**Hand-over note: care robot enquiry**

I visited a home-care service whose carers look in on clients by video. They want a wheeled tower with one arm and a screen. A carer drives it from a distance, talks through it and hands small things to people with weak hands. They would take two robots a year.

What they need:

- **Doors:** a clear opening of 750 mm.
- **Lifting:** two people load it into a van, so 50 kg at most.
- **Screen:** centre between 1.2 and 1.5 m above the floor, and able to turn to a person without moving the base. It carries their own tablet, 239 x 167 x 7 mm, which lifts out.
- **Arm:** takes 0.5 kg from tables 700 to 800 mm high, 750 mm ahead of the base. Cups and bottles up to 70 mm across.
- **Driving:** 0.7 m/s on the level and ramps up to 5 degrees. Dry rooms with vinyl, carpet and low door strips.
- **Running:** 4 hours of mixed use. Their chargers are 24 V.
- **Finding its way:** it follows a map of the rooms, and the driver must be able to look somewhere other than where the screen faces.
- **Stopping:** a seated client and a standing helper must each reach a stop. After a stop the arm must not fall, a caught finger must come free, and staff must be able to push the robot away without power.

It is used under supervision, and no type approval is asked for yet.

**Money:** parts and material under 9,000 dollars a robot.

**Our side:** we are a small sheet-metal and machine shop. Two robots a year will not pay for moulds or dies. The deburring drum takes sawn lengths up to 300 mm; anything longer is finished by hand.

## Design

**What the visit asks of the machine**

The pieces as drawn add up to about 42.6 kg, still to be weighed, so I size the drives for 43 kg with the load.

- Ramp: 43 x 9.81 x sin 5° x 0.1015 / 2 = 1.9 N m at each wheel.
- Arm level and loaded: 0.5 x 9.81 x 0.845 = 4.1 N m at the shoulder, plus about 6 N m for the arm's own weight.

**Staying upright behind an outstretched arm**

1. **Three points on the floor.** Two driven 203 mm wheels stand forward, and a 125 mm castor touches down 371 mm behind their axle.
   - Castors both ahead and behind would hang the driven wheels 371 x tan 5° / 2 = 16 mm in the air at the foot of a ramp, so they would need springing.
   - A single castor in front would carry the arm better, but its 62 mm radius would meet every door strip first.
   - The price of my choice is a small forward margin. With the loaded arm level, the centre of mass is an estimated 76 mm behind the axle and 452 mm high, so it tips at atan(76/452) = 9.5°.
   - Two 50 mm front rollers catch it, 87 mm ahead of the axle. A ramp's foot rises 87 x tan 5° = 8 mm there, so they hang 12 mm off the floor. They stay behind the tray's front and take no reach. Fixed skids would drag on carpet and help it over.

2. **Batteries as ballast.** Two 12 V 16 Ah lead batteries give 384 Wh. At 80% usable, that is 77 W for 4 hours. They weigh 10.4 kg and sit 154 mm behind the axle. A 3 kg lithium pack in the same place would cut the tipping angle to about 7° and cost more.

3. **Gentle braking.** Tipping starts at 43 x 9.81 x 76/452 x 0.1015 / 2 = 3.6 N m a wheel. The controllers stop at 3 N m.

**A tall frame without welding or tooling**

4. **Two tiers of bolted 6061 angle on a folded 5052 tray.** The lower tier is 354 x 368 mm over its posts and ends at 810 mm. The upper is 204 x 214 mm, which leaves the arm room to swing. Flat diagonals stop the bolted corners from racking. The frame holds about 11 kg of aluminium; the same sections in steel would add some 21 kg and break the 50 kg limit. A moulded column needs tooling that two robots a year can't pay for.

**Reach without a heavy elbow**

5. **Elbow motor near the shoulder.** The links are 292 and 352 mm long. The 0.69 kg elbow motor sits 62 mm from the shoulder and drives the elbow by a 1:1 belt. At the elbow it would add 0.69 x 9.81 x 0.23 = 1.6 N m to the shoulder. The belt needs 12 / 0.0191 = 628 N between its runs at peak, so it is set to 350 N in each.

6. **Planetary gearmotors.** Strain-wave joints would have less play, but the cost aim rules them out. Each degree of play at the shoulder is 15 mm at the fingertips; a driver watching by camera can correct that.

Torque needed and given, in N m (arm weights are estimates):

| Axis | Needs | Rated / peak |
|---|---|---|
| Wheel | 1.9 | 4 / 10 |
| Yaw, 3:1 belt | friction and starting | 5 / 8 |
| Shoulder | 10 | 16 / 24 |
| Elbow | 4.7 | 8 / 12 |
| Wrist pitch | 1.2 | 1.8 / 5.4 |
| Wrist roll | little, load near its axis | 1.2 / 3.5 |
| Grip, 5 N a pad | 0.5 | 1.2 / 3.5 |
| Screen pan, 3:1 gears | friction | 1.6 / 3 |
| Screen tilt | 0.3 | 1.8, limited to 1 |

The camera's two axes are direct-drive gimbal motors of 0.1 N m.

The yaw bearings stand 28 mm apart and take about 14 / 0.028 = 500 N each from the loaded arm. At its outer bearing the 12 mm C45 wheel axle sees 211 N x 55 mm / 170 mm³ = 68 MPa.

7. **Parallel jaws.** Two geared cranks with links open the pads to nearly 80 mm. Jaws that pivot like scissors would push a round cup out. Force films end a squeeze at 20 N.

**Stopping without dropping the arm**

8. **Brakes that set when power goes.** Wheels, shoulder and elbow have them; wrist and gripper go slack. A finger in the gripper comes free, but a held cup may drop; a finger caught at the shoulder or elbow needs the release button. A light spring must hold the cup yet let a finger go, and a power-off brake at the wrist must keep it level, yet slip when someone pushes the hand; both have to be sized. Covers must keep fingers out of the closing gaps at shoulder, elbow and wrist. The weakest wheel brake gives 0.034 x 50 / 0.75 = 2.3 N m, against the 1.9 needed on a ramp; 0.6 of it is gear friction, which is a guess. Without it 1.7 N m is left and the robot may roll away, so each brake must be measured and give at least 1.9 / 50 = 0.038 N m. The strongest gives 0.046 x 50 / 0.65 = 3.5 N m, barely under the 3.6 that tips the robot with the loaded arm out, and a brake's weight at the wrist lowers that limit, so wheel brakes that are too strong must be sorted out as well. Stops at speed have to be tested with the front rollers on.

9. **Stops and releases.** One stop is 765 mm high on the left side, seen from the front; the other is on the top plate at 1,140 mm. A held button beside the upper stop frees the arm's brakes; the other hand must hold the arm up, or it falls. A quarter-turn lever frees each wheel.

**Facing one way and looking another**

10. **A panning head with its own camera gimbal.** The tablet's centre is at 1,356 mm. The laser scanner stands on top, where only a raised arm can shadow it. The tablet's cradle is sintered PA12: lips, funnel and lugs come in one piece without a mould.

**Made in the shop**

- Tray, arm shelf, head box, mast, palm and roller brackets: 5052-H32, cut by laser and folded. The 3 mm sheet takes a 4 mm inside radius.
- Posts, rails and cross angles: 6061-T6 angle, sawn and drilled in jigs. Ends of lengths over 300 mm are filed by hand.
- Cheeks, fork plates and yaw plate: 6061-T6 plate, cut by laser. Bearing seats and dowel holes are machined afterwards, because they set the alignment.
- Arm links, the elbow motor's saddle and the box brackets: 6061-T6 channel, sawn and milled.
- Wheel axles, yaw and elbow shafts, wrist pin: turned C45. Wrist yoke: folded S355. Castor beam: 6 mm S235.

**Bought**

Motors, brakes, encoders, servos, wheels, castor, front rollers, bearings, belts, pulleys, batteries, controllers, computer, camera and scanner.

**Cables**

They rise inside the front left post, seen from the front. Three arm cables pass through the hollow yaw shaft, and the head's cable passes through the neck spindle. Plug-in junctions on forearm and palm let the hand come off.

**Order of assembly**

1. Fit castor beam and electrics to the tray, then the battery bearers, then lower in the bolted lower tower.
2. Hang the wheel drives, castor and front rollers underneath; strap in the batteries.
3. Build the upper tower with yaw motor and arm shelf.
4. Build wrist, forearm and upper arm on the bench; join them to the cheeks and yaw plate.
5. Lower the arm into its yaw bearing, fit the lower bearing and pulley, and tension the belt.
6. Add neck, head and tablet. Wire up, then try stops and brakes with the wheels raised.

For service, the batteries lift over the tray's wall and slide out on the right, seen from the front.

**Check against the visit**

- Doorway 750 mm: met, 656 mm with the arm turned ahead. Folded to the side, the arm stands out, so doors are taken arm first.
- 50 kg: met on the estimate of 42.6 kg; to be weighed.
- Screen height: met, 1,356 mm. Turning to a person: met, 90° each way. Tablet: met, in a slot 240 mm wide and 7.5 mm deep; it lifts out.
- Reach 750 mm: met, at least 810 mm at a 700 mm table, with the hand level round a 70 mm cup.
- 0.5 kg: met on rated torque; the pads then press with 1.2 / (2 x 0.055) = 11 N each, which holds it from a friction of 0.22. 70 mm objects: met, nearly 80 mm.
- 0.7 m/s: met only with the arm folded to one side, at 75 / 60 x π x 0.203 = 0.8 m/s. Otherwise missed: the controllers hold it to 0.5 m/s until dead-stop tests have proved the front rollers. With the loaded arm out, a dead stop from an estimated 0.65 m/s lifts the centre of mass 8.2 mm, enough to carry it over the axle. From 0.7 m/s it is 8.2 x (0.7 / 0.65)² = 9.5 mm, and to pass the rollers it must rise √(163² + 415²) + 25 - 452 = 19 mm.
- 5° ramps: met on torque, with the arm folded and at 0.5 m/s. Braking: to be tested. Downhill the weakest brakes allowed have 0.038 x 50 / 0.75 - 1.9 = 0.6 N m a wheel left to slow it, all of it guessed gear friction, so a stop from 0.5 m/s takes some 0.5² x 43 x 0.1015 / (4 x 0.6) = 0.5 m. Door strips: to be tested. Up to 12 mm they pass under the front rollers; a higher one lifts the driven wheels while the rollers climb it. The service has yet to say how high its strips are; above 12 mm the rollers must sit higher. Vinyl and carpet: to be tested for tyre marks and for drag, which the 1.9 N m leaves out.
- 4 hours: to be tested; it depends on a mean draw under 77 W. 24 V: met by two 12 V batteries in series, but we must ask whether the chargers suit sealed lead and the socket's 5 A fuse.
- Map and separate view: scanner and gimbal are provided, mapping to be tested. The scanner looks out at about 1,580 mm and sees no low obstacles; the driver must. Distance sensors low round the tray must stop it short of feet and children; blind spots have to be tested.
- Stops, arm held at shoulder and elbow, finger freed from the gripper, pushing by hand: provided; to be tested. The slack wrist lets the hand sag. A finger caught at the shoulder or elbow: missed, as the brake holds it until the release button is pressed.
- 9,000 dollars: not costed; parts and material must be priced before release. Stock sections, planetary gears and lead batteries serve it.
- Weak spot: about 32 N down on the outstretched hand, or a 24 N forward pull at the screen, lifts the castor. Nobody may lean on it, yet a frail client may well do so. This stays open until ballast at the rear, within the 50 kg, or an axle further forward raises both limits. The front rollers touch down at a lean of about 8°, where the weight still has 43 x 9.81 x 0.101 = 42.6 N m to hold it. Put on only then, 42.6 / 1.04 = 41 N on the hand, or 42.6 / 1.36 = 31 N at the screen, overturns it all the same. A load that lifts the castor and stays on arrives with speed: 32 N on the hand sinks 155 mm by then and gives 32 x 0.155 = 5.0 J, while the weight's rise of 7.3 mm takes only 43 x 9.81 x 0.0073 = 3.1 J. The rest can carry it over the rollers, so 32 N and 24 N remain the limits.

The model that follows has no covers, cup spring, wrist brake or low sensors yet. These, the missing speed, the low tipping limits and the open price hold up its release.

design.py (build123d, millimetres) builds the pieces and their assembly, and ends with product, the parts list, where each made piece names the folder of its shop programs. Its other words: bodies: what moves as one, the first standing still; joins: how the copies of a body hold; joints: a tree, each at 0 in the pose drawn; loops: pins that close a linkage; couples: gears, screws, belts and cables; rolls: how it runs on the floor; cables: drawn only; order: each copy with the way it comes from, and how far; show: about six seconds of the product at work; along: threaded on before the wire is fixed; yearly: how many are made in a year; spec: the ratings, loads, sizes and flows of such a product; drives: what moves each axis; tools: tool points with their payload. Part 1 of 5:

FILE: design.py
"""Telepresence and assistive robot: two driven wheels, a two-tier frame, a five-axis arm with gripper, a pan-tilt screen, a camera gimbal and a lidar."""

import math
from contextlib import contextmanager

from build123d import *


YEARLY = 2
PITCH = {3: 0.5, 4: 0.7, 5: 0.8, 6: 1, 8: 1.25, 10: 1.5}  # ISO coarse threads
CLEAR = {3: 3.4, 4: 4.5, 5: 5.5, 6: 6.6, 8: 9, 10: 11}  # ISO 273 medium clearance holes
WALL = 3  # stock angle, channel and most sheet
BEND_R = 4  # inside radius in 3 mm sheet
LEAD_IN, FINE_LEAD_IN = 0.4, 0.3
EDGE_BREAK = 0.3  # on the cut edges of sheets and arm links that are too long for the tumbler
CLINCH_HOLE = 4.2  # for M2.5 and M3 self-clinching standoffs
DOWEL, DOWEL_TIGHT, DOWEL_FREE = 4, 3.99, 4.02  # ISO 2338 m6, and the reamed holes in which it is pressed and slides
SPRING_PIN = (2.5, 6)  # ISO 8752
NEST_PLAY = 0.4  # where one piece goes between the legs of a channel, one of the two is milled this much free
ROOT_R, TOE_R = 3, 2  # blends of the posts' structural angle

# Tray and wheels
TRAY, TRAY_H, TRAY_Z = 500, 76, 167
FLOOR_Z = TRAY_Z + WALL
CORNER_GAP = 0.3
WHEEL_D, WHEEL_W, WHEEL_EDGE, WHEEL_RECESS = 203, 62, 7, 88
WHEEL_X, WHEEL_WEB_X = 266, 306  # inner face, floor of the recess
AXLE_Y, AXLE_Z = -135, WHEEL_D / 2
HUB_X, HUB_TO, HUB_D, HUB_FLANGE, HUB_FLANGE_T, HUB_SPIGOT, HUB_PCD = 249, 300, 44, 76, 6, 30, 62
HUB_KEY_X, HUB_KEY_L, AXLE_WASHER = 266, 25, (5.3, 20, 1.2)
DRIVE_MOTOR_X, DRIVE_MOTOR_D, DRIVE_PILOT, DRIVE_PCD = 142, 52, 32, 40
BRAKE_LEVER_Z, BRAKE_LEVER = -96, (32, 6, 12)  # on the motor's rear side, from its face; wing's length, width and height
BRACKET_FOOT, BRACKET_H, BRACKET_T, DRIVE_W = 56, 63, 4, 88
COUPLING_X, COUPLING_D, COUPLING_L, COUPLING_HUB = 152, 30, 40, 14
COUPLING_SET_X, SPIDER_BORE = (COUPLING_HUB / 2, COUPLING_L - COUPLING_HUB / 2), 10
AXLE_D, AXLE_FROM, AXLE_TO = 12, COUPLING_X + COUPLING_L - COUPLING_HUB, HUB_TO - 0.2  # it ends short, so that its screw clamps the hub
AXLE_TAP = (5, 18)
BLOCK_X, BLOCK_L, BLOCK_W, BLOCK_UNDER, BLOCK_FLANGE = 198, 46, 40, 19.5, 8
SPACER_D, SPACER_H, SPACER_X, SPACER_Y = 16, 30, (108, BLOCK_X + BLOCK_L / 2), 33  # the drives hang on solid spacers
DRIVE_PLATE_T, DRIVE_WAIST = 5, 44
DRIVE_TOP = TRAY_Z - AXLE_Z - SPACER_H - DRIVE_PLATE_T  # underside of the drive plate, above the axle
CASTOR_Y, CASTOR_H, CASTOR_D, CASTOR_TRAIL = 198, 155, 125, 38
CASTOR_PLATE, CASTOR_HOLES = (100, 85), (80, 60)  # the usual 80 x 60 castor pattern
BEAM_W, BEAM_T = 80, 6  # across the rear of the tray, under it
BEAM_TONGUE, BEAM_BOLT = (240, 15), (225, 190)
BEAM_Z = TRAY_Z - BEAM_T
TIP_X, TIP_Y, TIP_GAP, TIP_ROLLER, TIP_BUSH = 240, -222, 12, (50, 18), (8.2, 12, 19)  # front rollers: outer face of the bracket, axle, height off the floor; roller and its bush
TIP_FOOT, TIP_W, TIP_END, TIP_BOLT = 42, 38, 15, (26, 9)
TIP_DROP = TRAY_Z - TIP_GAP - TIP_ROLLER[0] / 2

# Lower tower
POST, GAUGE = 38, 19  # leg of the angle, bolt line from its heel
TOWER_X, TOWER_Y, TOWER_TOP = 177, 184, 810
POST_Z = FLOOR_Z + WALL
RAIL_X, RAIL_Y = TOWER_X + WALL, TOWER_Y + WALL
BOLT_X, BOLT_Y = TOWER_X - GAUGE, TOWER_Y - GAUGE
SIDE_BOLT_Y, TIE_HOLE_X = 92, 86
BRACE_W, BRACE_T = 32, 4
FRONT_BRACE_Z = (218, TOWER_TOP - GAUGE)
SIDE_BRACE_Z = (247, 752)
SHELF_RAIL_Z, SHELF_RAIL_X, SHELF_RAIL_BOLT = 377, 165, 17
SHELF_X, SHELF_Y, SHELF_NOTCH_Y, SHELF_WINDOW, SHELF_WINDOW_Y = 173, 176, 138, 100, 10
SHELF_BOLT = (110, 163)
ROD_X, ROD_Y, ROD_TOP, ROD_L = 75, -133, 411, 255
BATTERY, BATTERY_X, BATTERY_Y, BATTERY_R = (132, 222, 69), 110, 19, 3
BAR_W, BAR_H, BAR_L, BAR_SCREW_X, BAR_TAP = 16, 30, 280, 70, (5, 16)  # battery bearers
BAR_POCKET, BAR_LIP, BATTERY_PLAY = 5, 3, 0.5
STRAP, STRAP_GROOVE = (25, 1.5), (27, 6)
BATTERY_Z, BAR_REACH = FLOOR_Z + BAR_H - BAR_POCKET, BATTERY[1] / 2 + BATTERY_PLAY + BAR_LIP
STOP_ANGLE, STOP_BRACKET_L, STOP_DROP = (40, 60), 30, 48  # flat and upright leg, length, button from the heel

# Upper tower
SMALL, SMALL_GAUGE = 32, 18
UPPER_X, UPPER_Y, UPPER_TOP = 102, 107, 1128
UPPER_Z = TOWER_TOP + 2 * WALL
UPPER_BOLT_X, UPPER_BOLT_Y = UPPER_X - SMALL_GAUGE, UPPER_Y - SMALL_GAUGE
BEARER_BOLT_X, FOOT_BOLT_Z, CROWN_BOLT_Z = 87, 830, 1113
UPPER_BRACE_Z = (860, 1085)
CROWN_X, CROWN_Y = 108, 120  # the front and rear crown rails stand proud of the posts
COPE_X, COPE_Y, COPE_R = UPPER_X - 2, CROWN_Y - UPPER_Y - 2 * WALL, 3.5
TOP_T, TOP_Z, TOP_BOLT = 6, UPPER_TOP + 2 * WALL, (88, 95)
TOP_PORT, HIGH_STOP_AT, RELEASE_AT = 40, (-55, 62), (-60, 30)  # cable way under the neck; beside it the stop button, and the button that frees the arm's brakes

# Arm mount and yaw
MOUNT_T, MOUNT_R, MOUNT_Z, MOUNT_TOP, MOUNT_FRONT, MOUNT_CORNER = 6, 9, 921, 997, -238, 45
MOUNT_BOLT_Z = (943, 971)
GUIDE_AT, GUIDE, GUIDE_SCREW_Y = (72, -142), (10, 30, 22), 11
YAW_Y = -178
HOUSING, HOUSING_H, HOUSING_SPIGOT, HOUSING_BOLT = 44, 26, 38, 17
YAW_SHAFT_D, YAW_SHAFT_BORE, YAW_SHAFT_END, YAW_FLAT, YAW_FLAT_L = 20, 14, 863, 1, 10
YAW_FLANGE_D, YAW_FLANGE_T, YAW_SPIGOT_H, YAW_PCD = 56, 5, 4, 42
YAW_PLATE_R, YAW_PLATE_T, YAW_PLATE_NOSE, YAW_TOP = 50, 8, 72, 943
YAW_PULLEY_Z, YAW_TEETH, YAW_BELT_TEETH, YAW_CENTRES = 864, (60, 20), 121, 120  # HTD 3M
SUPPORT_W, SUPPORT_T, SUPPORT_R, SUPPORT_TOP, SUPPORT_END, SUPPORT_BOLT_X = 64, 5, 7, 858, -30, 17
YAW_MOTOR_Y = YAW_Y + YAW_CENTRES
YAW_MOTOR_D, YAW_MOTOR_PILOT, YAW_MOTOR_PCD = 36, 16, 28
SLIDE_T, SLIDE_Y, SLIDE_CLAMP, TAKE_UP = 5, (-100, -36), (25, 12), 4  # the motor's slide, its clamp screws outside the belt, and its travel
SLIDE_TOP = SUPPORT_TOP + SLIDE_T
STAY_T, STAY_FOOT, STAY_SCREW_Y = 8, (-98, -77), (-93, -82)
STAY_LUG, STAY_Z, JACK_Z, JACK_L = (-152, -146, -140), (882, 910), 903, 16  # nose, chin and throat of the lug that carries the jack screw; the beam's underside and the lug's top
LEDGE_Y, LEDGE_Z = -101, 894  # the stay's milled ledge
OUTBOARD_T, OUTBOARD_R, OUTBOARD_HOLE = 4, (12, 6), 4.8  # the plate of the yaw motor's outboard bearing; its screw holes are ISO 273 coarse, so that it floats 0.4
YAW_MOTOR_SHAFT_D, YAW_MOTOR_SHAFT_L, YAW_MOTOR_FLAT = 8, 41, (6, 34)  # the flat ends short of the bearing

# Arm: in each link's frame x runs along the link, y downward and z along the joint's axis toward the bearing caps
SHOULDER_X, SHOULDER_H = 114, 25
CHEEK_T, CHEEK_TAIL, CHEEK_TAIL_R, NEAR_CHEEK_Z, FAR_CHEEK_Z = 8, 6, 5, 20, -30
CHEEK_SCREW_X, CHEEK_DOWEL_X, CHEEK_DOWEL_L, CHEEK_DOWEL_DEEP = (38, 62), (22, 50), 12, 8
FOOT_CUT = 0.5  # the cheek's foot, and the stay's foot and ledge, are milled so far into the outline
ARM_SHAFT_D, ARM_MOTOR_D, ARM_PILOT, ARM_RECESS, ARM_PCD = 10, 45, 25, 3, 35  # pilot and screws
ARM_MOTOR_PLAY = 0.02  # the shafts of the yaw, shoulder and elbow motors are f7: their bearings slide on, with room for retaining compound
CAP_D, CAP_T, CAP_PCD, CAP_BORE, CAP_HOLE = 33, 6, 25.4, 14, 3.6  # the screw holes are ISO 273 coarse, so that a cap floats 0.3
UPPER_L, UPPER_W, UPPER_DEEP, UPPER_TAIL = 292, 50, 38, 20
UPPER_WEB_Z = -UPPER_DEEP / 2
WEB_END, WEB_END_R, FORK_FROM, FORK_TO = 149, 6, 182, 222
SHOULDER_HUB_D, SHOULDER_HUB_FLANGE, SHOULDER_HUB_PILOT, SHOULDER_HUB_PCD = 22, 40, 18, 30
ELBOW_MOTOR_X, ELBOW_MOTOR_Z, SADDLE_L, SADDLE_DEEP = 62, -36, 46, 28
SADDLE_SCREW_X, SADDLE_SCREW_Z = 16, -12.5
BOX_L, BOX_DEEP, BOX_Z, BOX_SCREW_X, BOX_SCREW_Z = 33, 36, 40, 10, 9
BOX_PIN_X, BOX_PIN_Z = 12, 15
ELBOW_TEETH, ELBOW_BELT_TEETH, ELBOW_PULLEY_Z = 24, 118, 30  # GT3 5M
IDLER_AT, IDLER_THROW, IDLER_SET = (244, 5.5), 3, 30  # the tensioner on the belt's slack run: its screw, and its eccentric's throw and angle
IDLER_D, IDLER_Z, IDLER_JOURNAL, IDLER_PLAY = 26, (3, 21), 17, 0.1  # its roller, between the outer faces of two bearings
IDLER_HEAD, IDLER_TOP, IDLER_FLATS, IDLER_TAP = 19, 29, (17, 6), (6, 16)
FORK_W, FORK_T, FORK_GAP = UPPER_W - 2 * WALL, 4, 24
FORK_Z, FORK_DOWEL_L = -FORK_T - FORK_GAP, FORK_GAP + 2 * FORK_T
FORK_BOLT_X, FORK_BOLT_Y, FORK_DOWEL_X = (196, 208), 13, (188, 216)
FORK_SCREW_X, FORK_SCREW_Z = (188, 216), -12
NEST_DEEP = 16  # the saddle's and the boxes' legs are milled so far in
FORE_L, FORE_W, FORE_DEEP, FORE_WEB_Z, FORE_TAIL, FORE_NOSE = 352, 32, 20, -25, 16, 20
FORE_WINDOW, FORE_WINDOW_R, FORE_WINDOW_X = (40, 17), 3.5, (44, 130, 216)
FORE_STEP_X, FORE_STEP_Z = 328, -13  # room for the yoke
ELBOW_HUB_D, ELBOW_HUB_PCD = 25, 19
WRIST_PLATE_FROM, WRIST_PLATE_TO, WRIST_POST_X, WRIST_POST_L = 268, 369, (278, 304), 28
YOKE_W, YOKE_FACE_X, ROLL_Z, ROLL_FRAME_W = 26, 40, 14, 30
PIN_PILOT, HORN_SCREW_WAY = 10, 6.5  # the wrist pin's seat in the yoke; the bore of pin and roll hub, which passes a servo's centre screw
ROLL_POST_L, ROLL_PLATE_T, ROLL_HUB_D, ROLL_HUB_T, ROLL_PCD = 12, 4, 28, 5, 20

# Gripper: in its frame x runs toward the fingertips, y across the jaws and z up
PALM_Z, PALM_L, PALM_W = 15, 74, 30
SECTOR_MODULE, SECTOR_TEETH, SECTOR_X = 2, 14, 32
SECTOR_Y = SECTOR_MODULE * SECTOR_TEETH / 2
CRANK_L, CRANK_T, CRANK_END_R, PIVOT_D = 55, 5, 4, 4
PIVOT_BLOCK_T, PIVOT_BLOCK_R = 12, 6
PIVOT_HOLE, THRUST_T = PIVOT_D + 0.05, 0.5
LINK_OFFSET = (24, -8)
GRIP_SHUT, GRIP_OPEN = 6, 56  # crank angles
FINGER_T, FINGER_L, FINGER_TIP = 8, 62, 4
PAD_L, PAD_T, PAD_V, FILM_T = 22, 6, (18, 2), 0.5  # pads with a V that centres round things, and force films
JAW_Y = round(SECTOR_Y + CRANK_L * math.sin(math.radians(GRIP_SHUT)) - PAD_T - FILM_T, 2)
PROXIMITY_X = 68

# Neck
NECK_Z = TOP_Z + TOP_T
FLANGE_D, FLANGE_PCD, FLANGE_INNER_PCD, NECK_PORT = 105, 92, 66, 16
COLUMN, COLUMN_WALL, COLUMN_H, COLUMN_PITCH, COLUMN_FIRST = 38, 2, 90, 19, 7
COLUMN_BIG, COLUMN_ROW, COLUMN_STAR = 12.7, 13.5, 7
COLUMN_Z = NECK_Z + WALL
CORE = COLUMN - 2 * COLUMN_WALL
FOOT_H, FOOT_PCD, NECK_BLOCK_H = 14, 25, 32
COLUMN_TOP = COLUMN_Z + COLUMN_H
PAN_MODULE, PAN_TEETH, PINION_TEETH, PAN_FACE, PAN_BACKLASH = 1, 72, 24, 6, 0.15
PAN_CENTRES = PAN_MODULE * (PAN_TEETH + PINION_TEETH) / 2
PAN_GEAR_Z = COLUMN_TOP + 2
PINION_HUB, PINION_HUB_L, PINION_BORE = 15, 7, 6
SPINDLE_D, SPINDLE_BORE, SPINDLE_HUB, SPINDLE_SPIGOT, SPINDLE_PCD = 17, 12, 40, 18, 29
EAR_H, EAR_W, EAR_SHOULDER, EAR_TOP, EAR_ENDS = 26, 36, 17, 1227, (16, 11)
PAN_MOTOR_PILOT, PAN_MOTOR_PCD, POT_HOLE = 16, 22, 10.1

# Head
HEAD_X, HEAD_FRONT, HEAD_BACK, HEAD_Z, HEAD_TOP, HEAD_T, HEAD_R = 127, -30, 39, 1252, 1418, WALL, BEND_R
HEAD_VENT_D, HEAD_VENT_X, HEAD_VENT_Z, HEAD_SLOT_Z = 62, 82, 1338, 1274
TILT_Y, TILT_Z, TILT_SERVO_X, TILT_PIVOT_X = -10, 1402, 78, -96
TILT_POST, TILT_POST_SCREW = (20, 8, 23), 15
SCREEN_W, SCREEN_H, SCREEN_Z, SCREEN_Y, CRADLE_DEEP, CRADLE_RIM, CRADLE_LIP = 245, 170, 1355, -49, 13, 2.5, 6
TABLET = (239, 167, 7)
CRADLE_NOTCH, CRADLE_NOTCH_X, CRADLE_FUNNEL = (40, 18), 80, (1.5, 5)
LUG_R, LUG_T, PIVOT_LUG_T = 12, 6, 9.6
COMPUTER_Z, COMPUTER_HOLES = 1338, (58, 49)
HEAD_MODULES = {"Gimbal driver": (0, 1392), "Head converter": (-78, 1392), "Tilt converter": (0, 1291)}  # no socket faces the swinging edge of the screen
MAST_X, MAST_FRONT, MAST_FOOT, MAST_BACK, MAST_TOP = 50.5, -33, -25, 95, 1542
MAST_THROAT, MAST_THROAT_Z, MAST_HOLE_D, MAST_HOLE_Z = 67, (1454, 1512), 38, (1461, 1509)
MAST_BOLT_X, MAST_BOLT_Y, MAST_PORT_D = 38, (-14, 24), 16
LIDAR_Y, LIDAR_PCD, LIDAR_PORT = 7, 36, (-38, 78)  # screws and port
GIMBAL_Y, DAMPER, DAMPER_X, DAMPER_Y = 21, 15, 20, 25
GIMBAL_MOTOR_D, GIMBAL_MOTOR_H, GIMBAL_PCD, GIMBAL_BORE = 35, 17, 19, 8
GIMBAL_Z = HEAD_TOP + WALL + DAMPER
GIMBAL_ARM_W, GIMBAL_ARM_X, GIMBAL_RISE, PLATFORM_DROP, PLATFORM_END = 28, -49, 49, 31, 48
CAMERA, CAMERA_X, CAMERA_SCREW_X = (44, 30, 42), 3, 12

# Electrics
CONTROLLER_AT, CONTROLLER = ((-110, 218), (110, 218)), (110, 44, 24)
CONVERTER_AT, CONVERTER = (-214, -42), (70, 40, 20)
CONTACTOR_AT, CONTACTOR = (-214, 42), (66, 40, 34)
FUSE_AT, FUSE = (-202, 222), (70, 24, 22)
SMALL_MODULE, SOCKET_PITCH = (60, 28, 12), 12
CLIPS, CLIP_BASE = {"Wide cable clip": (20, 6), "Cable clip": (6, 6)}, 0.7  # opening; foot with its adhesive
TRAY_CLIP, FLOOR_CLIP, RISER_Y, RISER_CLIP_Z = (-186, TRAY / 2 - WALL, 222), (0, -20, TRAY_Z), -158, (340, 660)
NECK_CLIP, STOP_CLIP, HEAD_CLIP, CHEEK_CLIP = (-84, WALL - UPPER_Y, 1052), (-84, UPPER_Y - WALL, 1005), (-42, HEAD_BACK - HEAD_T, 1312), (-54, 6, FAR_CHEEK_Z)
UPPER_CLIP_X, UPPER_CLIP_Z, FORK_CLIP_X, FORK_CLIP_Y, FORE_CLIP_X, FORE_CLIP_Y = (32, 104), -6, 244, -3, (92, 174), -8
JUNCTION, FORE_JUNCTION_X, PALM_JUNCTION_X = (24, 14, 8), 252, 14.5
GROMMET_AT, GROMMET_HOLE = (0, 84), 20
BUSHES = {  # hole, bore, length
    "Neck bush": (NECK_PORT, 14, WALL + FOOT_H), "Roof bush": (MAST_PORT_D, 14, WALL + HEAD_T), "Small bush": (GIMBAL_BORE, 7, WALL), "Yaw bush": (YAW_SHAFT_BORE, 12, GUIDE[0] // 2)}
SWITCH_Y, SOCKET_Y, PANEL_Z, PANEL_HOLE = 120, 168, 205, 16.2
PLUGS = {  # keyed sockets on the control board: x, y, turn
    "yaw": (-48, -32, 0), "shoulder": (-26, -32, 0), "elbow": (-1.5, -32, 0), "hand": (28, -31, 0), "wheels": (50.5, -32, 0),
    "supply": (67, -16, 90), "servo supply": (67, 2, 90), "stop": (67, 16, 90), "head": (44, 32, 0), "pan motor": (25, 32, 0), "pan sensor": (13, 32, 0), "release": (-53, 32, 0),
}
BOARD, BOARD_HOLES, BOARD_Z, CARRIER, CARRIER_T, STANDOFF_H = (150, 80, 1.6), (126, 70, 42), 955, (192, 84), 2, 8

# Bought sizes
BEARINGS = {  # bore, outside, width, flange
    "F6001": (12, 28, 8, 30.5, 1.5), "F6804": (20, 32, 7, 35, 1.5), "F6803": (17, 26, 5, 28, 1), "F6703": (17, 23, 4, 24.5, 0.8), "F6800": (10, 19, 5, 21, 1), "6800": (10, 19, 5, 0, 0),
    "F688": (8, 16, 5, 18, 1.1)}
SEATS = {kind: round(outside - (0.02 if outside > 20 else 0.01), 2) for kind, (_, outside, *_) in BEARINGS.items()}  # N7, the smallest M7
CIRCLIPS = {10: (9.6, 1, 3.3), 12: (11.5, 1, 3.3), 17: (16.2, 1, 3.8), 20: (19, 1.2, 4)}  # DIN 471: groove, thickness, lug
KEYS = {10: (3, 16, 1.8, 1.4), 12: (4, 12, 2.5, 1.8)}  # DIN 6885 by shaft: width, length, depth in shaft and in hub
SHOULDER_KEY_L = 25  # longer than the usual 16, for the aluminium hub
SERVO_L, SERVO_W, SERVO_AXIS, SERVO_UP, SERVO_DOWN, SERVO_EAR_T = 40.4, 20, 10.1, 10, 26.7, 2.5  # standard-size servo
SLIM_SERVO_DOWN = 14  # low-profile servo
SERVO_MID = SERVO_AXIS - SERVO_L / 2
SERVO_EARS = [(SERVO_MID + x, y) for x in (-24.75, 24.75) for y in (-5, 5)]
SERVO_WINDOW, SERVO_CORNER = (SERVO_L + 0.6, SERVO_W + 0.6), 1.6
COLLAR_TOP, SPLINE_TOP, HORN_TOP, HORN_D, HORN_PCD = 11.6, 15.4, 18.4, 24, 18

YAW, SHOULDER, ELBOW, PITCH_DOWN, ROLL, GRIP = -12, 40, 80, 5, 20, 18

UP, DOWN, RIGHT, LEFT, BACK, FRONT = (0, 0, 1), (0, 0, -1), (1, 0, 0), (-1, 0, 0), (0, 1, 0), (0, -1, 0)
ON_BASE = (Align.CENTER, Align.CENTER, Align.MIN)
BOTH = (-1, 1)


# ---------------------------------------------------------------- features that many pieces share


def aim(at, way, x=None):
    return Location(Plane(origin=at, x_dir=x, z_dir=way))


def ring(pcd, count=4, start=45, z=0, centre=(0, 0)):
    turns = [math.radians(start + 360 * k / count) for k in range(count)]
    return [(centre[0] + pcd / 2 * math.cos(a), centre[1] + pcd / 2 * math.sin(a), z) for a in turns]


def grid(xs, ys, zs=(0,)):
    return [(x, y, z) for x in xs for y in ys for z in zs]


def pair(half, middle=0):
    return (middle - half, middle + half)


def holes(d, depth, way, points):
    with Locations(*[aim(p, way) for p in points]):
        Cylinder(d / 2, depth, align=ON_BASE, mode=Mode.SUBTRACT)


def sunk_holes(thread, depth, way, points):
    """Clearance holes for ISO 10642 heads."""
    holes(CLEAR[thread], depth, way, points)
    with Locations(*[aim(p, way) for p in points]):
        Cone(1.12 * thread, thread / 2, 0.62 * thread, align=ON_BASE, mode=Mode.SUBTRACT)


def block(xs, ys, zs, mode=Mode.ADD):
    with Locations((min(xs), min(ys), min(zs))):
        Box(max(xs) - min(xs), max(ys) - min(ys), max(zs) - min(zs), align=Align.MIN, mode=mode)


def nested_block(xs, ys, zs, across):
    """A block that goes between a channel's legs: its two milled sides lie across this axis, and have a lead-in all round."""
    with BuildPart() as piece:
        block(xs, ys, zs)
        chamfer(piece.faces().filter_by(across).edges(), LEAD_IN)
    return piece.part


def boss(d, z0, z1, at=(0, 0), mode=Mode.ADD):
    with Locations((*at, z0)):
        Cylinder(d / 2, z1 - z0, align=ON_BASE, mode=mode)


def round_stock(start, steps, bores=(), edge=LEAD_IN):
    """A turned shape along z from start: steps and bores are (diameter, z where it ends). Both ends get their lead-in."""
    def side(rows):
        return [p for (d, z1), z0 in zip(rows, [start] + [z for _, z in rows]) for p in ((d / 2, z0), (d / 2, z1))]

    with BuildPart() as piece:
        with BuildSketch(Plane.XZ):
            Polygon(*side(steps), *side(bores or [(0, steps[-1][1])])[::-1], align=None)
        revolve(axis=Axis.Z)
        rims = piece.edges().filter_by(GeomType.CIRCLE).group_by(Axis.Z)
        if edge:
            chamfer(rims[0] + rims[-1], edge)
    return piece.part


def angle_stock(flat, upright, wall, x0, x1, blended=False):
    """Angle along x with its heel on the axis: the flat leg runs along y, the upright leg along z."""
    with BuildPart() as bar:
        with BuildSketch(Plane.YZ.offset(x0)) as section:
            Polygon((0, 0), (flat, 0), (flat, wall), (wall, wall), (wall, upright), (0, upright), align=None)
            if blended:
                for corner, radius in (((wall, wall), ROOT_R), ((flat, wall), TOE_R), ((wall, upright), TOE_R)):
                    fillet(section.vertices().sort_by_distance(corner)[0], radius)
        extrude(amount=x1 - x0)
    return bar.part


def channel_stock(width, deep, wall, x0, x1, z=0):
    """Channel along x with its back at z and its legs upward."""
    with BuildPart() as bar:
        block((x0, x1), pair(width / 2), (z, z + deep))
        block((x0, x1), pair(width / 2 - wall), (z + wall, z + deep), Mode.SUBTRACT)
    return bar.part


def folded(plane, t, r, corners):
    """The section of a folded sheet whose outer face runs through the corners, with the metal on its left."""
    points = [Vector(p) for p in corners]
    lefts = [(b - a).normalized().rotate(Axis.Z, 90) * t for a, b in zip(points, points[1:])]
    inner = [p + a + b for p, a, b in zip(points, [Vector()] + lefts, lefts + [Vector()])]
    with BuildSketch(plane) as section:
        Polygon(*points, *inner[::-1], align=None)
        for bends, radius in ((points[1:-1], r + t), (inner[1:-1], r)):
            fillet([section.vertices().sort_by_distance(corner)[0] for corner in bends], radius)
    return section.sketch


def open_box(wide, long, high, t, r):
    """A pan folded from one sheet; the walls at +-y reach round the ends of the other two."""
    x, y, fold = wide / 2, long / 2, r + t
    with BuildPart() as pan:
        extrude(folded(Plane.XZ, t, r, [(-x, high), (-x, 0), (x, 0), (x, high)]), amount=y - fold, both=True)
        extrude(folded(Plane.YZ, t, r, [(-y, high), (-y, 0), (y, 0), (y, high)]), amount=x - fold, both=True)
        for side in BOTH:
            block(pair(x), (side * y, side * (y - t)), (fold + t, high))
            block((side * x, side * (x - t)), pair(y - t - CORNER_GAP), (fold + t, high))
    return pan.part


def tapering(a, ra, b, rb):
    """The outline round two circles."""
    a, b = Vector(a), Vector(b)
    lean = math.degrees(math.acos((ra - rb) / (b - a).length))
    one, two = ((b - a).normalized().rotate(Axis.Z, side * lean) for side in BOTH)
    with BuildSketch() as outline:
        Polygon(a + one * ra, b + one * rb, b + two * rb, a + two * ra, align=None)
        for centre, radius in ((a, ra), (b, rb)):
            with Locations(centre):
                Circle(radius)
    return outline.sketch


def tooth(module, teeth, backlash):
    """One 20 degree involute tooth that points along x."""
    pitch, pressure = module * teeth / 2, math.radians(20)
    base, root, tip = pitch * math.cos(pressure), pitch - 1.25 * module, pitch + module

    def flank(r, side):
        roll = math.acos(min(base / r, 1))
        half = (math.pi * module / 2 - backlash) / (2 * pitch) + math.tan(pressure) - pressure - math.tan(roll) + roll
        return r * math.cos(half), side * r * math.sin(half)

    foot = max(base, root)
    with BuildSketch() as shape:
        with BuildLine():
            for side in BOTH:
                Line((0, 0), flank(foot, side))
                ThreePointArc(flank(foot, side), flank(pitch, side), flank(tip, side))
            ThreePointArc(flank(tip, -1), (tip, 0), flank(tip, 1))
        make_face()
    return shape.sketch


def keyseat(shaft, z, length=0):
    """Closed DIN 6885 keyway in a shaft along z, on its +x side."""
    width, usual, deep, _ = KEYS[shaft]
    with BuildSketch(Plane.YZ.offset(shaft / 2 - deep)) as seat:
        with Locations((0, z)):
            SlotOverall(length or usual, width, rotation=90)
    extrude(seat.sketch, amount=deep, mode=Mode.SUBTRACT)


def keyway(shaft, z0, z1):
    """DIN 6885 keyway through a hub along z, on its +x side."""
    block((0, shaft / 2 + KEYS[shaft][3]), pair(KEYS[shaft][0] / 2), (z0, z1), Mode.SUBTRACT)


def groove(shaft, z, way):
    """Steps of a DIN 471 groove whose ring bears on a face at z and lies on that side of it."""
    bottom, thick, _ = CIRCLIPS[shaft]
    low, high = sorted((z, z + way * (thick + 0.1)))
    return [(shaft, low), (bottom, high)]


def polar(length, degrees):
    return Vector(length, 0).rotate(Axis.Z, degrees)


# ---------------------------------------------------------------- tray and wheel drives

SPACER_POINTS = [(side * x, y, 0) for side in BOTH for x, y, _ in grid(SPACER_X, pair(SPACER_Y, AXLE_Y))]
CASTOR_POINTS = grid(pair(CASTOR_HOLES[0] / 2), pair(CASTOR_HOLES[1] / 2, CASTOR_Y))
SILL_POINTS = grid(pair(RAIL_X - GAUGE), pair(SIDE_BOLT_Y)) + grid(pair(SPACER_X[0]), [RAIL_Y - GAUGE])
ROD_POINTS = grid(pair(ROD_X), [ROD_Y])
BAR_POINTS = grid(pair(BAR_SCREW_X), pair(BAR_REACH - BAR_W / 2, BATTERY_Y))
BEAM_POINTS = grid(pair(BEAM_BOLT[0]), [BEAM_BOLT[1]])
TIP_POINTS = grid(pair(TIP_X - TIP_BOLT[0]), pair(TIP_BOLT[1], TIP_Y))


def ears(size):
    """Screw holes in the two ends of a module's base."""
    return pair(size[0] / 2 - 4)


REAR_MODULE_POINTS = [(x + along, y, 0) for (x, y), size in (*[(at, CONTROLLER) for at in CONTROLLER_AT], (FUSE_AT, FUSE)) for along in ears(size)]
SIDE_MODULE_POINTS = [(x, y + along, 0) for (x, y), size in ((CONVERTER_AT, CONVERTER), (CONTACTOR_AT, CONTACTOR)) for along in ears(size)]


def make_tray():
    with BuildPart() as tray:
        add(open_box(TRAY, TRAY, TRAY_H, WALL, BEND_R))
        holes(CLEAR[6], WALL, UP, SPACER_POINTS + SILL_POINTS + BEAM_POINTS + TIP_POINTS)
        holes(CLEAR[8], WALL, UP, CASTOR_POINTS)
        holes(CLEAR[10], WALL, UP, ROD_POINTS)
        holes(CLEAR[5], WALL, UP, BAR_POINTS)
        holes(CLEAR[4], WALL, UP, REAR_MODULE_POINTS + SIDE_MODULE_POINTS)  # for the electrics
        holes(GROMMET_HOLE, WALL, UP, [(*GROMMET_AT, 0)])  # motor leads
        holes(PANEL_HOLE, WALL, RIGHT, grid([-TRAY / 2], (SWITCH_Y, SOCKET_Y), [PANEL_Z - TRAY_Z]))  # main switch and charging socket
    return tray.part


def make_castor_beam():
    """Backs the tray's floor from wall to wall where the castor stands on it, and leads its load to the rear sill."""
    with BuildPart() as beam:
        with BuildSketch() as outline:
            with Locations((0, TRAY / 2)):
                Rectangle(TRAY, BEAM_W, align=(Align.CENTER, Align.MAX))
                Rectangle(BEAM_TONGUE[0], BEAM_W + BEAM_TONGUE[1], align=(Align.CENTER, Align.MAX))
            fillet(outline.vertices(), 2)
        extrude(amount=BEAM_T)
        holes(CLEAR[8], BEAM_T, UP, CASTOR_POINTS)
        holes(CLEAR[6], BEAM_T, UP, SILL_POINTS[-2:] + BEAM_POINTS)
        holes(CLEAR[4], BEAM_T, UP, REAR_MODULE_POINTS)
    return beam.part


def make_castor_spacer():
    with BuildPart() as spacer:
        with BuildSketch():
            RectangleRounded(CASTOR_PLATE[0] + 6, CASTOR_PLATE[1] + 1, 8)
            RectangleRounded(50, 50, 8, mode=Mode.SUBTRACT)
            with GridLocations(*CASTOR_HOLES, 2, 2):
                Circle(CLEAR[8] / 2, mode=Mode.SUBTRACT)
        extrude(amount=BEAM_Z - CASTOR_H)
    return spacer.part


def make_roller_bracket():
    """Origin: in the tray's underside, on the outer face of the leg. The roller runs under the foot."""
    with BuildPart() as bracket:
        extrude(folded(Plane.XZ, SUPPORT_T, SUPPORT_R, [(0, -TIP_DROP - TIP_END), (0, 0), (-TIP_FOOT, 0)]), amount=TIP_W / 2, both=True)
        fillet(bracket.edges().filter_by(Axis.X).group_by(Axis.Z)[0], 8)
        holes(CLEAR[8], SUPPORT_T, LEFT, [(0, 0, -TIP_DROP)])
        holes(CLEAR[6], SUPPORT_T, DOWN, grid([-TIP_BOLT[0]], pair(TIP_BOLT[1])))
    return bracket.part


def make_drive_spacer():
    with BuildPart() as spacer:
        add(round_stock(0, [(SPACER_D, SPACER_H)]))
        holes(6, SPACER_H, UP, [(0, 0, 0)])
    return spacer.part


def make_drive_plate():
    with BuildPart() as plate:
        with BuildSketch() as outline:
            with Locations((DRIVE_MOTOR_X + BRACKET_T - BRACKET_FOOT / 2, 0)):
                Rectangle(BRACKET_FOOT, DRIVE_W)
            with Locations((SPACER_X[1], 0)):
                Rectangle(BLOCK_L, DRIVE_W)
            with Locations((sum(SPACER_X) / 2, 0)):
                Rectangle(SPACER_X[1] - SPACER_X[0], DRIVE_WAIST)
            fillet(outline.vertices(), 4)
        extrude(amount=DRIVE_PLATE_T)
        holes(CLEAR[6], DRIVE_PLATE_T, UP, grid(SPACER_X, pair(SPACER_Y)))
    return plate.part


def make_motor_bracket():
    foot = DRIVE_MOTOR_X + BRACKET_T - SPACER_X[0]
    with BuildPart() as bracket:
        add(angle_stock(BRACKET_H, BRACKET_FOOT, BRACKET_T, *pair(DRIVE_W / 2)))
        holes(DRIVE_PILOT, BRACKET_T, UP, [(0, DRIVE_TOP, 0)])  # the gearhead's pilot
        holes(CLEAR[5], BRACKET_T, UP, ring(DRIVE_PCD, centre=(0, DRIVE_TOP)))
        holes(CLEAR[3], BRACKET_T, UP, ring(DRIVE_PCD, start=0, centre=(0, DRIVE_TOP)))  # spare pattern
        holes(CLEAR[6], BRACKET_T, BACK, grid(pair(SPACER_Y), [0], [foot]))
    return bracket.part


def make_bearing_block():
    with BuildPart() as housing:
        block(pair(BLOCK_L / 2), pair(DRIVE_W / 2), (DRIVE_TOP - BLOCK_FLANGE, DRIVE_TOP))
        block(pair(BLOCK_L / 2), pair(BLOCK_W / 2), (-BLOCK_UNDER, DRIVE_TOP))
        holes(SEATS["F6001"], BLOCK_L, RIGHT, [(-BLOCK_L / 2, 0, 0)])  # N7 seat for two F6001
        chamfer(housing.edges().filter_by(GeomType.CIRCLE), LEAD_IN)
        holes(CLEAR[6], BLOCK_FLANGE, DOWN, grid([0], pair(SPACER_Y), [DRIVE_TOP]))
    return housing.part


def make_axle():
    flange = BEARINGS["F6001"][4]
    with BuildPart() as axle:
        add(round_stock(AXLE_FROM, [*groove(AXLE_D, BLOCK_X - flange, -1), (AXLE_D, BLOCK_X + BLOCK_L + flange), (16, HUB_X), (AXLE_D, AXLE_TO)]))
        keyseat(AXLE_D, COUPLING_X + COUPLING_SET_X[1])
        keyseat(AXLE_D, HUB_KEY_X, HUB_KEY_L)
        holes(*AXLE_TAP, DOWN, [(0, 0, AXLE_TO)])  # for the screw that holds the wheel on
    return axle.part


def make_wheel_hub():
    end = WHEEL_WEB_X + 3
    with BuildPart() as hub:
        add(round_stock(HUB_X, [(HUB_D, WHEEL_WEB_X - HUB_FLANGE_T), (HUB_FLANGE, WHEEL_WEB_X), (HUB_SPIGOT - 0.05, end)], [(AXLE_D, HUB_TO), (AXLE_WASHER[1] + 2, end)]))
        keyway(AXLE_D, HUB_X, HUB_TO)
        holes(CLEAR[6], HUB_FLANGE_T, DOWN, ring(HUB_PCD, z=WHEEL_WEB_X))
    return hub.part


# ---------------------------------------------------------------- lower tower


def drilled_angle(leg, x0, x1, flat=(), upright=(), blended=False):
    """Equal angle with holes (diameter, along, from the heel) in its two legs."""
    with BuildPart() as bar:
        add(angle_stock(leg, leg, WALL, x0, x1, blended))
        for d, x, y in flat:
            holes(d, WALL, UP, [(x, y, 0)])
        for d, x, z in upright:
            holes(d, WALL, BACK, [(x, 0, z)])
    return bar.part


def mitred_rail(half, bolt, flat, upright=()):
    with BuildPart() as rail:
        add(drilled_angle(SMALL, -half, half, flat, [*[(CLEAR[6], x, GAUGE) for x in pair(bolt)], *upright]))
        with BuildSketch():
            Polygon((-half, 0), (half, 0), (half - SMALL, SMALL), (SMALL - half, SMALL), align=None)
        extrude(amount=SMALL, mode=Mode.INTERSECT)
    return rail.part


def post_holes(*heights):
    return [(CLEAR[6], z - POST_Z, GAUGE) for z in (FLOOR_Z + GAUGE, TOWER_TOP - GAUGE, *heights)]


def make_foot_post():
    """Front right and rear left: two diagonals end at its foot."""
    return drilled_angle(POST, 0, TOWER_TOP - WALL - POST_Z, post_holes(SIDE_BRACE_Z[0]), post_holes(FRONT_BRACE_Z[0], SHELF_RAIL_Z + SHELF_RAIL_BOLT), blended=True)


def make_head_post():
    """Front left and rear right: two diagonals end at its head."""
    return drilled_angle(POST, 0, TOWER_TOP - WALL - POST_Z, post_holes(SHELF_RAIL_Z + SHELF_RAIL_BOLT), post_holes(SIDE_BRACE_Z[1]), blended=True)


def make_sill():
    return mitred_rail(RAIL_X, BOLT_X, [*[(CLEAR[6], x, GAUGE) for x in pair(SPACER_X[0])], *[(CLEAR[8], x, GAUGE) for x in pair(CASTOR_HOLES[0] / 2)]])


def make_cross_rail():
    return mitred_rail(RAIL_X, BOLT_X, [(CLEAR[5], x, GAUGE) for x in pair(BEARER_BOLT_X)], [(9, x, GAUGE) for x in pair(TIE_HOLE_X)])


def make_side_rail():
    return mitred_rail(RAIL_Y, BOLT_Y, [(CLEAR[6], x, GAUGE) for x in pair(SIDE_BOLT_Y)])


def brace(run, heights, thread):
    length = math.hypot(run, heights[1] - heights[0])
    with BuildPart() as strip:
        with BuildSketch():
            SlotCenterToCenter(length, BRACE_W)
            with GridLocations(length, 0, 2, 1):
                Circle(CLEAR[thread] / 2, mode=Mode.SUBTRACT)
        extrude(amount=BRACE_T)
    return strip.part


def make_front_diagonal():
    return brace(2 * BOLT_X, FRONT_BRACE_Z, 6)


def make_side_diagonal():
    return brace(2 * BOLT_Y, SIDE_BRACE_Z, 6)


def make_shelf_rail():
    return drilled_angle(SMALL, *pair(SHELF_RAIL_X + 2), [(CLEAR[5], x, TOWER_Y - WALL - SHELF_BOLT[1]) for x in pair(SHELF_BOLT[0])], [(CLEAR[6], x, SHELF_RAIL_BOLT) for x in pair(BOLT_X)])


def make_shelf():
    with BuildPart() as shelf:
        with BuildSketch() as outline:
            Rectangle(2 * SHELF_X, 2 * SHELF_NOTCH_Y)
            Rectangle(2 * SHELF_RAIL_X - 8, 2 * SHELF_Y)  # the corners are notched for the cables
            with Locations((0, SHELF_WINDOW_Y)):
                Rectangle(SHELF_WINDOW, SHELF_WINDOW, mode=Mode.SUBTRACT)
            fillet(outline.vertices(), 2)
        extrude(amount=WALL)
        holes(CLEAR[5], WALL, UP, grid(pair(SHELF_BOLT[0]), pair(SHELF_BOLT[1])))
        holes(CLEAR[10], WALL, UP, ROD_POINTS)
    return shelf.part


def make_battery_bearer():
    """The ends of both batteries sit in its pockets, behind the lip at -y; their straps pass through the grooves under it."""
    with BuildPart() as bar:
        block(pair(BAR_L / 2), pair(BAR_W / 2), (0, BAR_H))
        with BuildSketch(Plane.XY.offset(BAR_H)):
            with Locations(*grid(pair(BATTERY_X), [BAR_LIP - BAR_W / 2])):
                RectangleRounded(BATTERY[0] + 2 * BATTERY_PLAY, 2 * BAR_W, BATTERY_R, align=(Align.CENTER, Align.MIN))
        extrude(amount=-BAR_POCKET, mode=Mode.SUBTRACT)
        for x in pair(BATTERY_X):
            block(pair(STRAP_GROOVE[0] / 2, x), pair(BAR_W), (0, STRAP_GROOVE[1]), Mode.SUBTRACT)
        holes(*BAR_TAP, UP, grid(pair(BAR_SCREW_X), [0]))
    return bar.part


def make_stop_bracket():
    """It lies over a top side rail, whose outer face keeps it from turning and takes a blow on the button."""
    with BuildPart() as bracket:
        add(angle_stock(*STOP_ANGLE, WALL, *pair(STOP_BRACKET_L / 2)))
        holes(CLEAR[6], WALL, UP, [(0, WALL + GAUGE, 0)])
        holes(PANEL_HOLE, WALL, BACK, [(0, 0, STOP_DROP)])
    return bracket.part


# ---------------------------------------------------------------- upper tower

TOP_POINTS = grid(pair(TOP_BOLT[0]), pair(TOP_BOLT[1]))


def make_bearer():
    flat = [(CLEAR[5], x, UPPER_X + WALL - BEARER_BOLT_X) for x in pair(RAIL_Y - GAUGE)]
    return drilled_angle(SMALL, *pair(RAIL_Y), flat, [(CLEAR[5], x, FOOT_BOLT_Z - TOWER_TOP) for x in pair(UPPER_BOLT_Y)])


def cross_angle(*more):
    line = FOOT_BOLT_Z - TOWER_TOP - WALL
    return drilled_angle(SMALL, *pair(UPPER_X), upright=[(d, x, line) for d, x in [*[(CLEAR[5], x) for x in pair(UPPER_BOLT_X)], *more]])


def make_front_cross_angle():
    return cross_angle(*[(CLEAR[5], x) for x in pair(SUPPORT_BOLT_X)])


def make_rear_cross_angle():
    return cross_angle()


def upper_holes(*heights):
    return [(CLEAR[5], z - UPPER_Z, SMALL_GAUGE) for z in (FOOT_BOLT_Z, *heights)]


def make_upper_head_post():
    """Front right and rear left: a diagonal ends at its head. Both are drilled for the arm's shelf."""
    return drilled_angle(SMALL, 0, UPPER_TOP - UPPER_Z, upper_holes(CROWN_BOLT_Z, UPPER_BRACE_Z[1]), upper_holes(*MOUNT_BOLT_Z), blended=True)


def make_upper_foot_post():
    """Front left and rear right: a diagonal ends at its foot."""
    return drilled_angle(SMALL, 0, UPPER_TOP - UPPER_Z, upper_holes(*MOUNT_BOLT_Z), upper_holes(CROWN_BOLT_Z, UPPER_BRACE_Z[0]), blended=True)


def make_upper_diagonal():
    return brace(2 * UPPER_BOLT_Y, UPPER_BRACE_Z, 5)


def make_crown_cross_rail():
    with BuildPart() as rail:
        add(drilled_angle(SMALL, *pair(CROWN_X), [(CLEAR[5], x, CROWN_Y - TOP_BOLT[1]) for x in pair(TOP_BOLT[0])]))
        with BuildSketch():  # coped round the side rails
            with Locations(*grid(pair(COPE_X + SMALL / 2), [COPE_Y + SMALL / 2])):
                RectangleRounded(SMALL, SMALL, COPE_R)
        extrude(amount=WALL, mode=Mode.SUBTRACT)
    return rail.part


def make_crown_side_rail():
    flat = [(CLEAR[5], x, UPPER_X + WALL - TOP_BOLT[0]) for x in (0, *pair(TOP_BOLT[1]))]
    return drilled_angle(SMALL, *pair(UPPER_Y + WALL), flat, [(CLEAR[5], x, TOP_Z - CROWN_BOLT_Z) for x in pair(UPPER_BOLT_Y)])


def make_top_plate():
    with BuildPart() as plate:
        with BuildSketch():
            RectangleRounded(2 * (UPPER_X + WALL), 2 * (UPPER_Y + WALL), 2)
            Circle(TOP_PORT / 2, mode=Mode.SUBTRACT)
        extrude(amount=TOP_T)
        holes(CLEAR[5], TOP_T, UP, TOP_POINTS + grid(pair(TOP_BOLT[0]), [0]))
        holes(4, TOP_T, UP, ring(FLANGE_PCD))
        holes(PANEL_HOLE, TOP_T, UP, [(*HIGH_STOP_AT, 0), (*RELEASE_AT, 0)])
    return plate.part


BOARD_POINTS = grid(pair(BOARD_HOLES[0] / 2), pair(BOARD_HOLES[1] / 2)) + grid([0], pair(BOARD_HOLES[2] / 2))


def make_board_carrier():
    with BuildPart() as carrier:
        with BuildSketch():
            RectangleRounded(*CARRIER, 4)
        extrude(amount=CARRIER_T)
        holes(CLEAR[5], CARRIER_T, UP, grid(pair(UPPER_BOLT_X), [z - BOARD_Z for z in MOUNT_BOLT_Z]))
        holes(CLINCH_HOLE, CARRIER_T, UP, BOARD_POINTS)  # self-clinching standoffs
    return carrier.part


def make_control_board():
    with BuildPart() as board:
        with BuildSketch():
            Rectangle(*BOARD[:2])
            with Locations(*BOARD_POINTS):
                Circle(1.6, mode=Mode.SUBTRACT)
        extrude(amount=BOARD[2])
    return board.part


# ---------------------------------------------------------------- arm mount and yaw

HOUSING_POINTS = grid(pair(HOUSING_BOLT), pair(HOUSING_BOLT))
GUIDE_POINTS = grid([GUIDE_AT[0]], pair(GUIDE_SCREW_Y, GUIDE_AT[1]))


def make_arm_shelf():
    """Origin: under the yaw axis."""
    back, front = -UPPER_Y - YAW_Y, MOUNT_FRONT - YAW_Y
    with BuildPart() as shelf:
        extrude(folded(Plane.YZ, MOUNT_T, MOUNT_R, [(front, 0), (back, 0), (back, MOUNT_TOP - MOUNT_Z)]), amount=UPPER_X, both=True)
        fillet(shelf.edges().filter_by(Axis.Z).group_by(Axis.Y)[0], MOUNT_CORNER)
        holes(HOUSING_SPIGOT + 0.4, MOUNT_T, UP, [(0, 0, 0)])
        holes(CLEAR[4], MOUNT_T, UP, HOUSING_POINTS + [(x, y - YAW_Y, 0) for x, y, _ in GUIDE_POINTS])
        holes(CLEAR[5], MOUNT_T, FRONT, grid(pair(UPPER_BOLT_X), [back], [z - MOUNT_Z for z in MOUNT_BOLT_Z]))
    return shelf.part

def make_cable_guide():
    with BuildPart() as guide:
        block(pair(GUIDE[0] / 2), pair(GUIDE[1] / 2), (-GUIDE[2], 0))
        holes(YAW_SHAFT_BORE, GUIDE[0], RIGHT, [(-GUIDE[0] / 2, 0, -GUIDE[2] / 2)])
        holes(4, GUIDE[2], DOWN, [(0, y - GUIDE_AT[1], 0) for _, y, _ in GUIDE_POINTS])
    return guide.part


def make_yaw_housing():
    with BuildPart() as housing:
        block(pair(HOUSING / 2), pair(HOUSING / 2), (-HOUSING_H, 0))
        boss(HOUSING_SPIGOT, 0, MOUNT_T)
        holes(SEATS["F6804"], HOUSING_H + MOUNT_T, UP, [(0, 0, -HOUSING_H)])  # N7 seat for two F6804
        rims = housing.edges().filter_by(GeomType.CIRCLE).group_by(Axis.Z)
        chamfer(rims[0] + rims[-1], LEAD_IN)
        holes(4, 14, DOWN, HOUSING_POINTS)
    return housing.part


def make_yaw_shaft():
    """Origin: the face that carries the yaw plate."""
    face, flange = YAW_TOP - YAW_PLATE_T, BEARINGS["F6804"][4]
    end, seat, clip = YAW_SHAFT_END - face, MOUNT_Z + MOUNT_T + flange - face, MOUNT_Z - HOUSING_H - flange - face
    with BuildPart() as shaft:
        add(round_stock(end, [*groove(YAW_SHAFT_D, clip, -1), (YAW_SHAFT_D, seat), (23, -YAW_FLANGE_T), (YAW_FLANGE_D, 0), (YAW_SHAFT_D - 0.04, YAW_SPIGOT_H)], [(YAW_SHAFT_BORE, YAW_SPIGOT_H)]))
        flat, across = (YAW_SHAFT_D / 2 - YAW_FLAT, YAW_SHAFT_D), pair(YAW_SHAFT_D)
        for xs, ys in ((flat, across), (across, flat)):  # flats for the pulley's two set screws
            block(xs, ys, (end, end + YAW_FLAT_L), Mode.SUBTRACT)
        sunk_holes(4, YAW_FLANGE_T, UP, ring(YAW_PCD, z=-YAW_FLANGE_T))
    return shaft.part


CHEEK_POINTS, CHEEK_DOWELS = (grid(xs, (FAR_CHEEK_Z + CHEEK_T / 2, NEAR_CHEEK_Z + CHEEK_T / 2)) for xs in (CHEEK_SCREW_X, CHEEK_DOWEL_X))


def make_yaw_plate():
    with BuildPart() as plate:
        with BuildSketch() as outline:
            Circle(YAW_PLATE_R)
            with Locations((0, FAR_CHEEK_Z - 2)):
                Rectangle(YAW_PLATE_NOSE, NEAR_CHEEK_Z + CHEEK_T - FAR_CHEEK_Z + 4, align=Align.MIN)
            fillet(outline.vertices().group_by(Axis.X)[-1], 4)
            Circle(YAW_SHAFT_D / 2, mode=Mode.SUBTRACT)
        extrude(amount=YAW_PLATE_T)
        holes(4, YAW_PLATE_T, UP, ring(YAW_PCD))
        holes(CLEAR[4], YAW_PLATE_T, UP, CHEEK_POINTS)
        holes(DOWEL_TIGHT, YAW_PLATE_T, UP, CHEEK_DOWELS)
    return plate.part


SLIDE_POINTS = grid(pair(SLIDE_CLAMP[0]), pair(SLIDE_CLAMP[1]))
STAY_POINTS = grid([0], [y - YAW_MOTOR_Y for y in STAY_SCREW_Y])


def make_yaw_motor_bracket():
    """Origin: on the motor's axis, in the top face."""
    front, foot = -UPPER_Y - WALL - SUPPORT_T - YAW_MOTOR_Y, TOWER_TOP + WALL - SUPPORT_TOP
    with BuildPart() as bracket:
        extrude(folded(Plane.YZ, SUPPORT_T, SUPPORT_R, [(SUPPORT_END - YAW_MOTOR_Y, 0), (front, 0), (front, foot)]), amount=SUPPORT_W / 2, both=True)
        with BuildSketch():  # the motor hangs through it
            SlotCenterToCenter(TAKE_UP, YAW_MOTOR_D + 1, rotation=90)
        extrude(amount=-SUPPORT_T, mode=Mode.SUBTRACT)
        holes(4, SUPPORT_T, DOWN, SLIDE_POINTS)
        holes(CLEAR[5], SUPPORT_T, BACK, grid(pair(SUPPORT_BOLT_X), [front], [FOOT_BOLT_Z - SUPPORT_TOP]))
    return bracket.part


def make_yaw_slide():
    """Carries the motor and the stay. Origin: on the motor's axis, in the underside."""
    with BuildPart() as slide:
        with BuildSketch():
            with Locations((0, SLIDE_Y[0] - YAW_MOTOR_Y)):
                RectangleRounded(SUPPORT_W, SLIDE_Y[1] - SLIDE_Y[0], 3, align=(Align.CENTER, Align.MIN))
            with Locations(*SLIDE_POINTS):
                SlotCenterToCenter(TAKE_UP, CLEAR[4], rotation=90, mode=Mode.SUBTRACT)
        extrude(amount=SLIDE_T)
        holes(YAW_MOTOR_PILOT, SLIDE_T, UP, [(0, 0, 0)])  # the gearhead's pilot
        holes(CLEAR[4], SLIDE_T, UP, ring(YAW_MOTOR_PCD))
        sunk_holes(4, SLIDE_T, UP, STAY_POINTS)
    return slide.part


def stay_outline():
    (front, back), (nose, chin, throat), (under, top) = STAY_FOOT, STAY_LUG, STAY_Z
    foot, ridge = SLIDE_TOP - FOOT_CUT, LEDGE_Z + FOOT_CUT
    with BuildSketch() as outline:
        Polygon((front, foot), (back, foot), (back, ridge), (throat, ridge), (throat, top), (nose, top), (nose, ridge), (chin, ridge), (chin, under), (front, under), align=None)
        for corner, radius in (((front, under), 2), ((chin, ridge), 2), ((throat, ridge), 4), ((chin, under), 6)):
            fillet(outline.vertices().sort_by_distance(corner)[0], radius)
    return outline.sketch


def make_yaw_stay():
    """Stands on the slide between the belt's runs; the screw in its lug jacks the slide away from the housing, and props it there. Its x is the robot's y, its y the height."""
    nose, _, throat = STAY_LUG
    with BuildPart() as stay:
        extrude(stay_outline(), amount=STAY_T / 2, both=True)
        block(STAY_FOOT, (SLIDE_TOP - FOOT_CUT, SLIDE_TOP), pair(STAY_T / 2), Mode.SUBTRACT)
        block((LEDGE_Y, STAY_FOOT[1]), (LEDGE_Z, LEDGE_Z + FOOT_CUT), pair(STAY_T / 2), Mode.SUBTRACT)  # foot and ledge hold the bearing plate square to the motor's shaft
        holes(4, 14, BACK, grid(STAY_SCREW_Y, [SLIDE_TOP]))
        holes(4, 12, FRONT, grid(STAY_SCREW_Y, [LEDGE_Z]))
        holes(4, throat - nose, RIGHT, [(nose, JACK_Z, 0)])
    return stay.part


def make_yaw_bearing_plate():
    """Leads the belt's pull from the tip of the motor's shaft into the stay. Origin: on the motor's axis, in the underside."""
    with BuildPart() as plate:
        extrude(tapering((0, 0), OUTBOARD_R[0], STAY_POINTS[0], OUTBOARD_R[1]), amount=OUTBOARD_T)
        holes(SEATS["F688"], OUTBOARD_T, UP, [(0, 0, 0)])  # M7 seat
        holes(OUTBOARD_HOLE, OUTBOARD_T, UP, STAY_POINTS)
    return plate.part


# ---------------------------------------------------------------- arm


def cheek_outline():
    return tapering((0, 0), SHOULDER_H + FOOT_CUT, (CHEEK_TAIL - SHOULDER_X, SHOULDER_H - CHEEK_TAIL_R), CHEEK_TAIL_R + FOOT_CUT)


def cheek():
    """Origin: on the shoulder's axis. It stands on a milled foot, on two dowels."""
    screws, dowels = ([(x - SHOULDER_X, SHOULDER_H, CHEEK_T / 2) for x in xs] for xs in (CHEEK_SCREW_X, CHEEK_DOWEL_X))
    with BuildPart() as plate:
        extrude(cheek_outline(), amount=CHEEK_T)
        block((-SHOULDER_X, SHOULDER_H), (SHOULDER_H, 2 * SHOULDER_H), (0, CHEEK_T), Mode.SUBTRACT)
        holes(4, 13, FRONT, screws)
        holes(DOWEL_FREE, CHEEK_DOWEL_DEEP, FRONT, dowels)
    return plate.part


def cap_holes(thick, x=0, start=0):
    holes(CAP_BORE, thick, UP, [(x, 0, 0)])
    holes(CAP_HOLE, thick, UP, ring(CAP_PCD, start=start, centre=(x, 0)))


def make_near_cheek():
    with BuildPart() as plate:
        add(cheek())
        cap_holes(CHEEK_T)
    return plate.part


def make_far_cheek():
    with BuildPart() as plate:
        add(cheek())
        holes(SEATS["F6800"], CHEEK_T, UP, [(0, 0, 0)])  # M7 seat for an F6800
        holes(ARM_PILOT, ARM_RECESS, UP, [(0, 0, 0)])  # the gearhead's pilot
        sunk_holes(4, CHEEK_T, DOWN, ring(ARM_PCD, z=CHEEK_T))
    return plate.part


def make_bearing_cap():
    """Origin: the face that is screwed down."""
    with BuildPart() as cap:
        add(round_stock(0, [(CAP_D, CAP_T)], [(CAP_BORE + 2, CAP_T - BEARINGS["6800"][2]), (SEATS["6800"], CAP_T)], FINE_LEAD_IN))
        holes(3, CAP_T, UP, ring(CAP_PCD, start=0))
    return cap.part


SHOULDER_HUB_FROM, SHOULDER_HUB_TO = FAR_CHEEK_Z + CHEEK_T + 2, NEAR_CHEEK_Z - CAP_T - 1


def make_shoulder_hub():
    web = UPPER_WEB_Z + WALL
    with BuildPart() as hub:
        add(round_stock(SHOULDER_HUB_FROM, [(SHOULDER_HUB_PILOT - 0.04, web), (SHOULDER_HUB_FLANGE, web + 6), (SHOULDER_HUB_D, SHOULDER_HUB_TO)], [(ARM_SHAFT_D, SHOULDER_HUB_TO)]))
        keyway(ARM_SHAFT_D, SHOULDER_HUB_FROM, SHOULDER_HUB_TO)
        holes(4, 6, UP, ring(SHOULDER_HUB_PCD, z=web))
        holes(4, SHOULDER_HUB_D / 2, LEFT, [(SHOULDER_HUB_D / 2, 0, 0)])
    return hub.part


def flange_points(xs, z):
    """Screw places on the outside of the upper arm's two flanges, each with the way in."""
    return [(grid(xs, [side * UPPER_W / 2], [z]), (0, -side, 0)) for side in BOTH]


BOX_SCREWS, BOX_PINS = ([x for at in (ELBOW_MOTOR_X, UPPER_L) for x in pair(half, at)] for half in (BOX_SCREW_X, BOX_PIN_X))
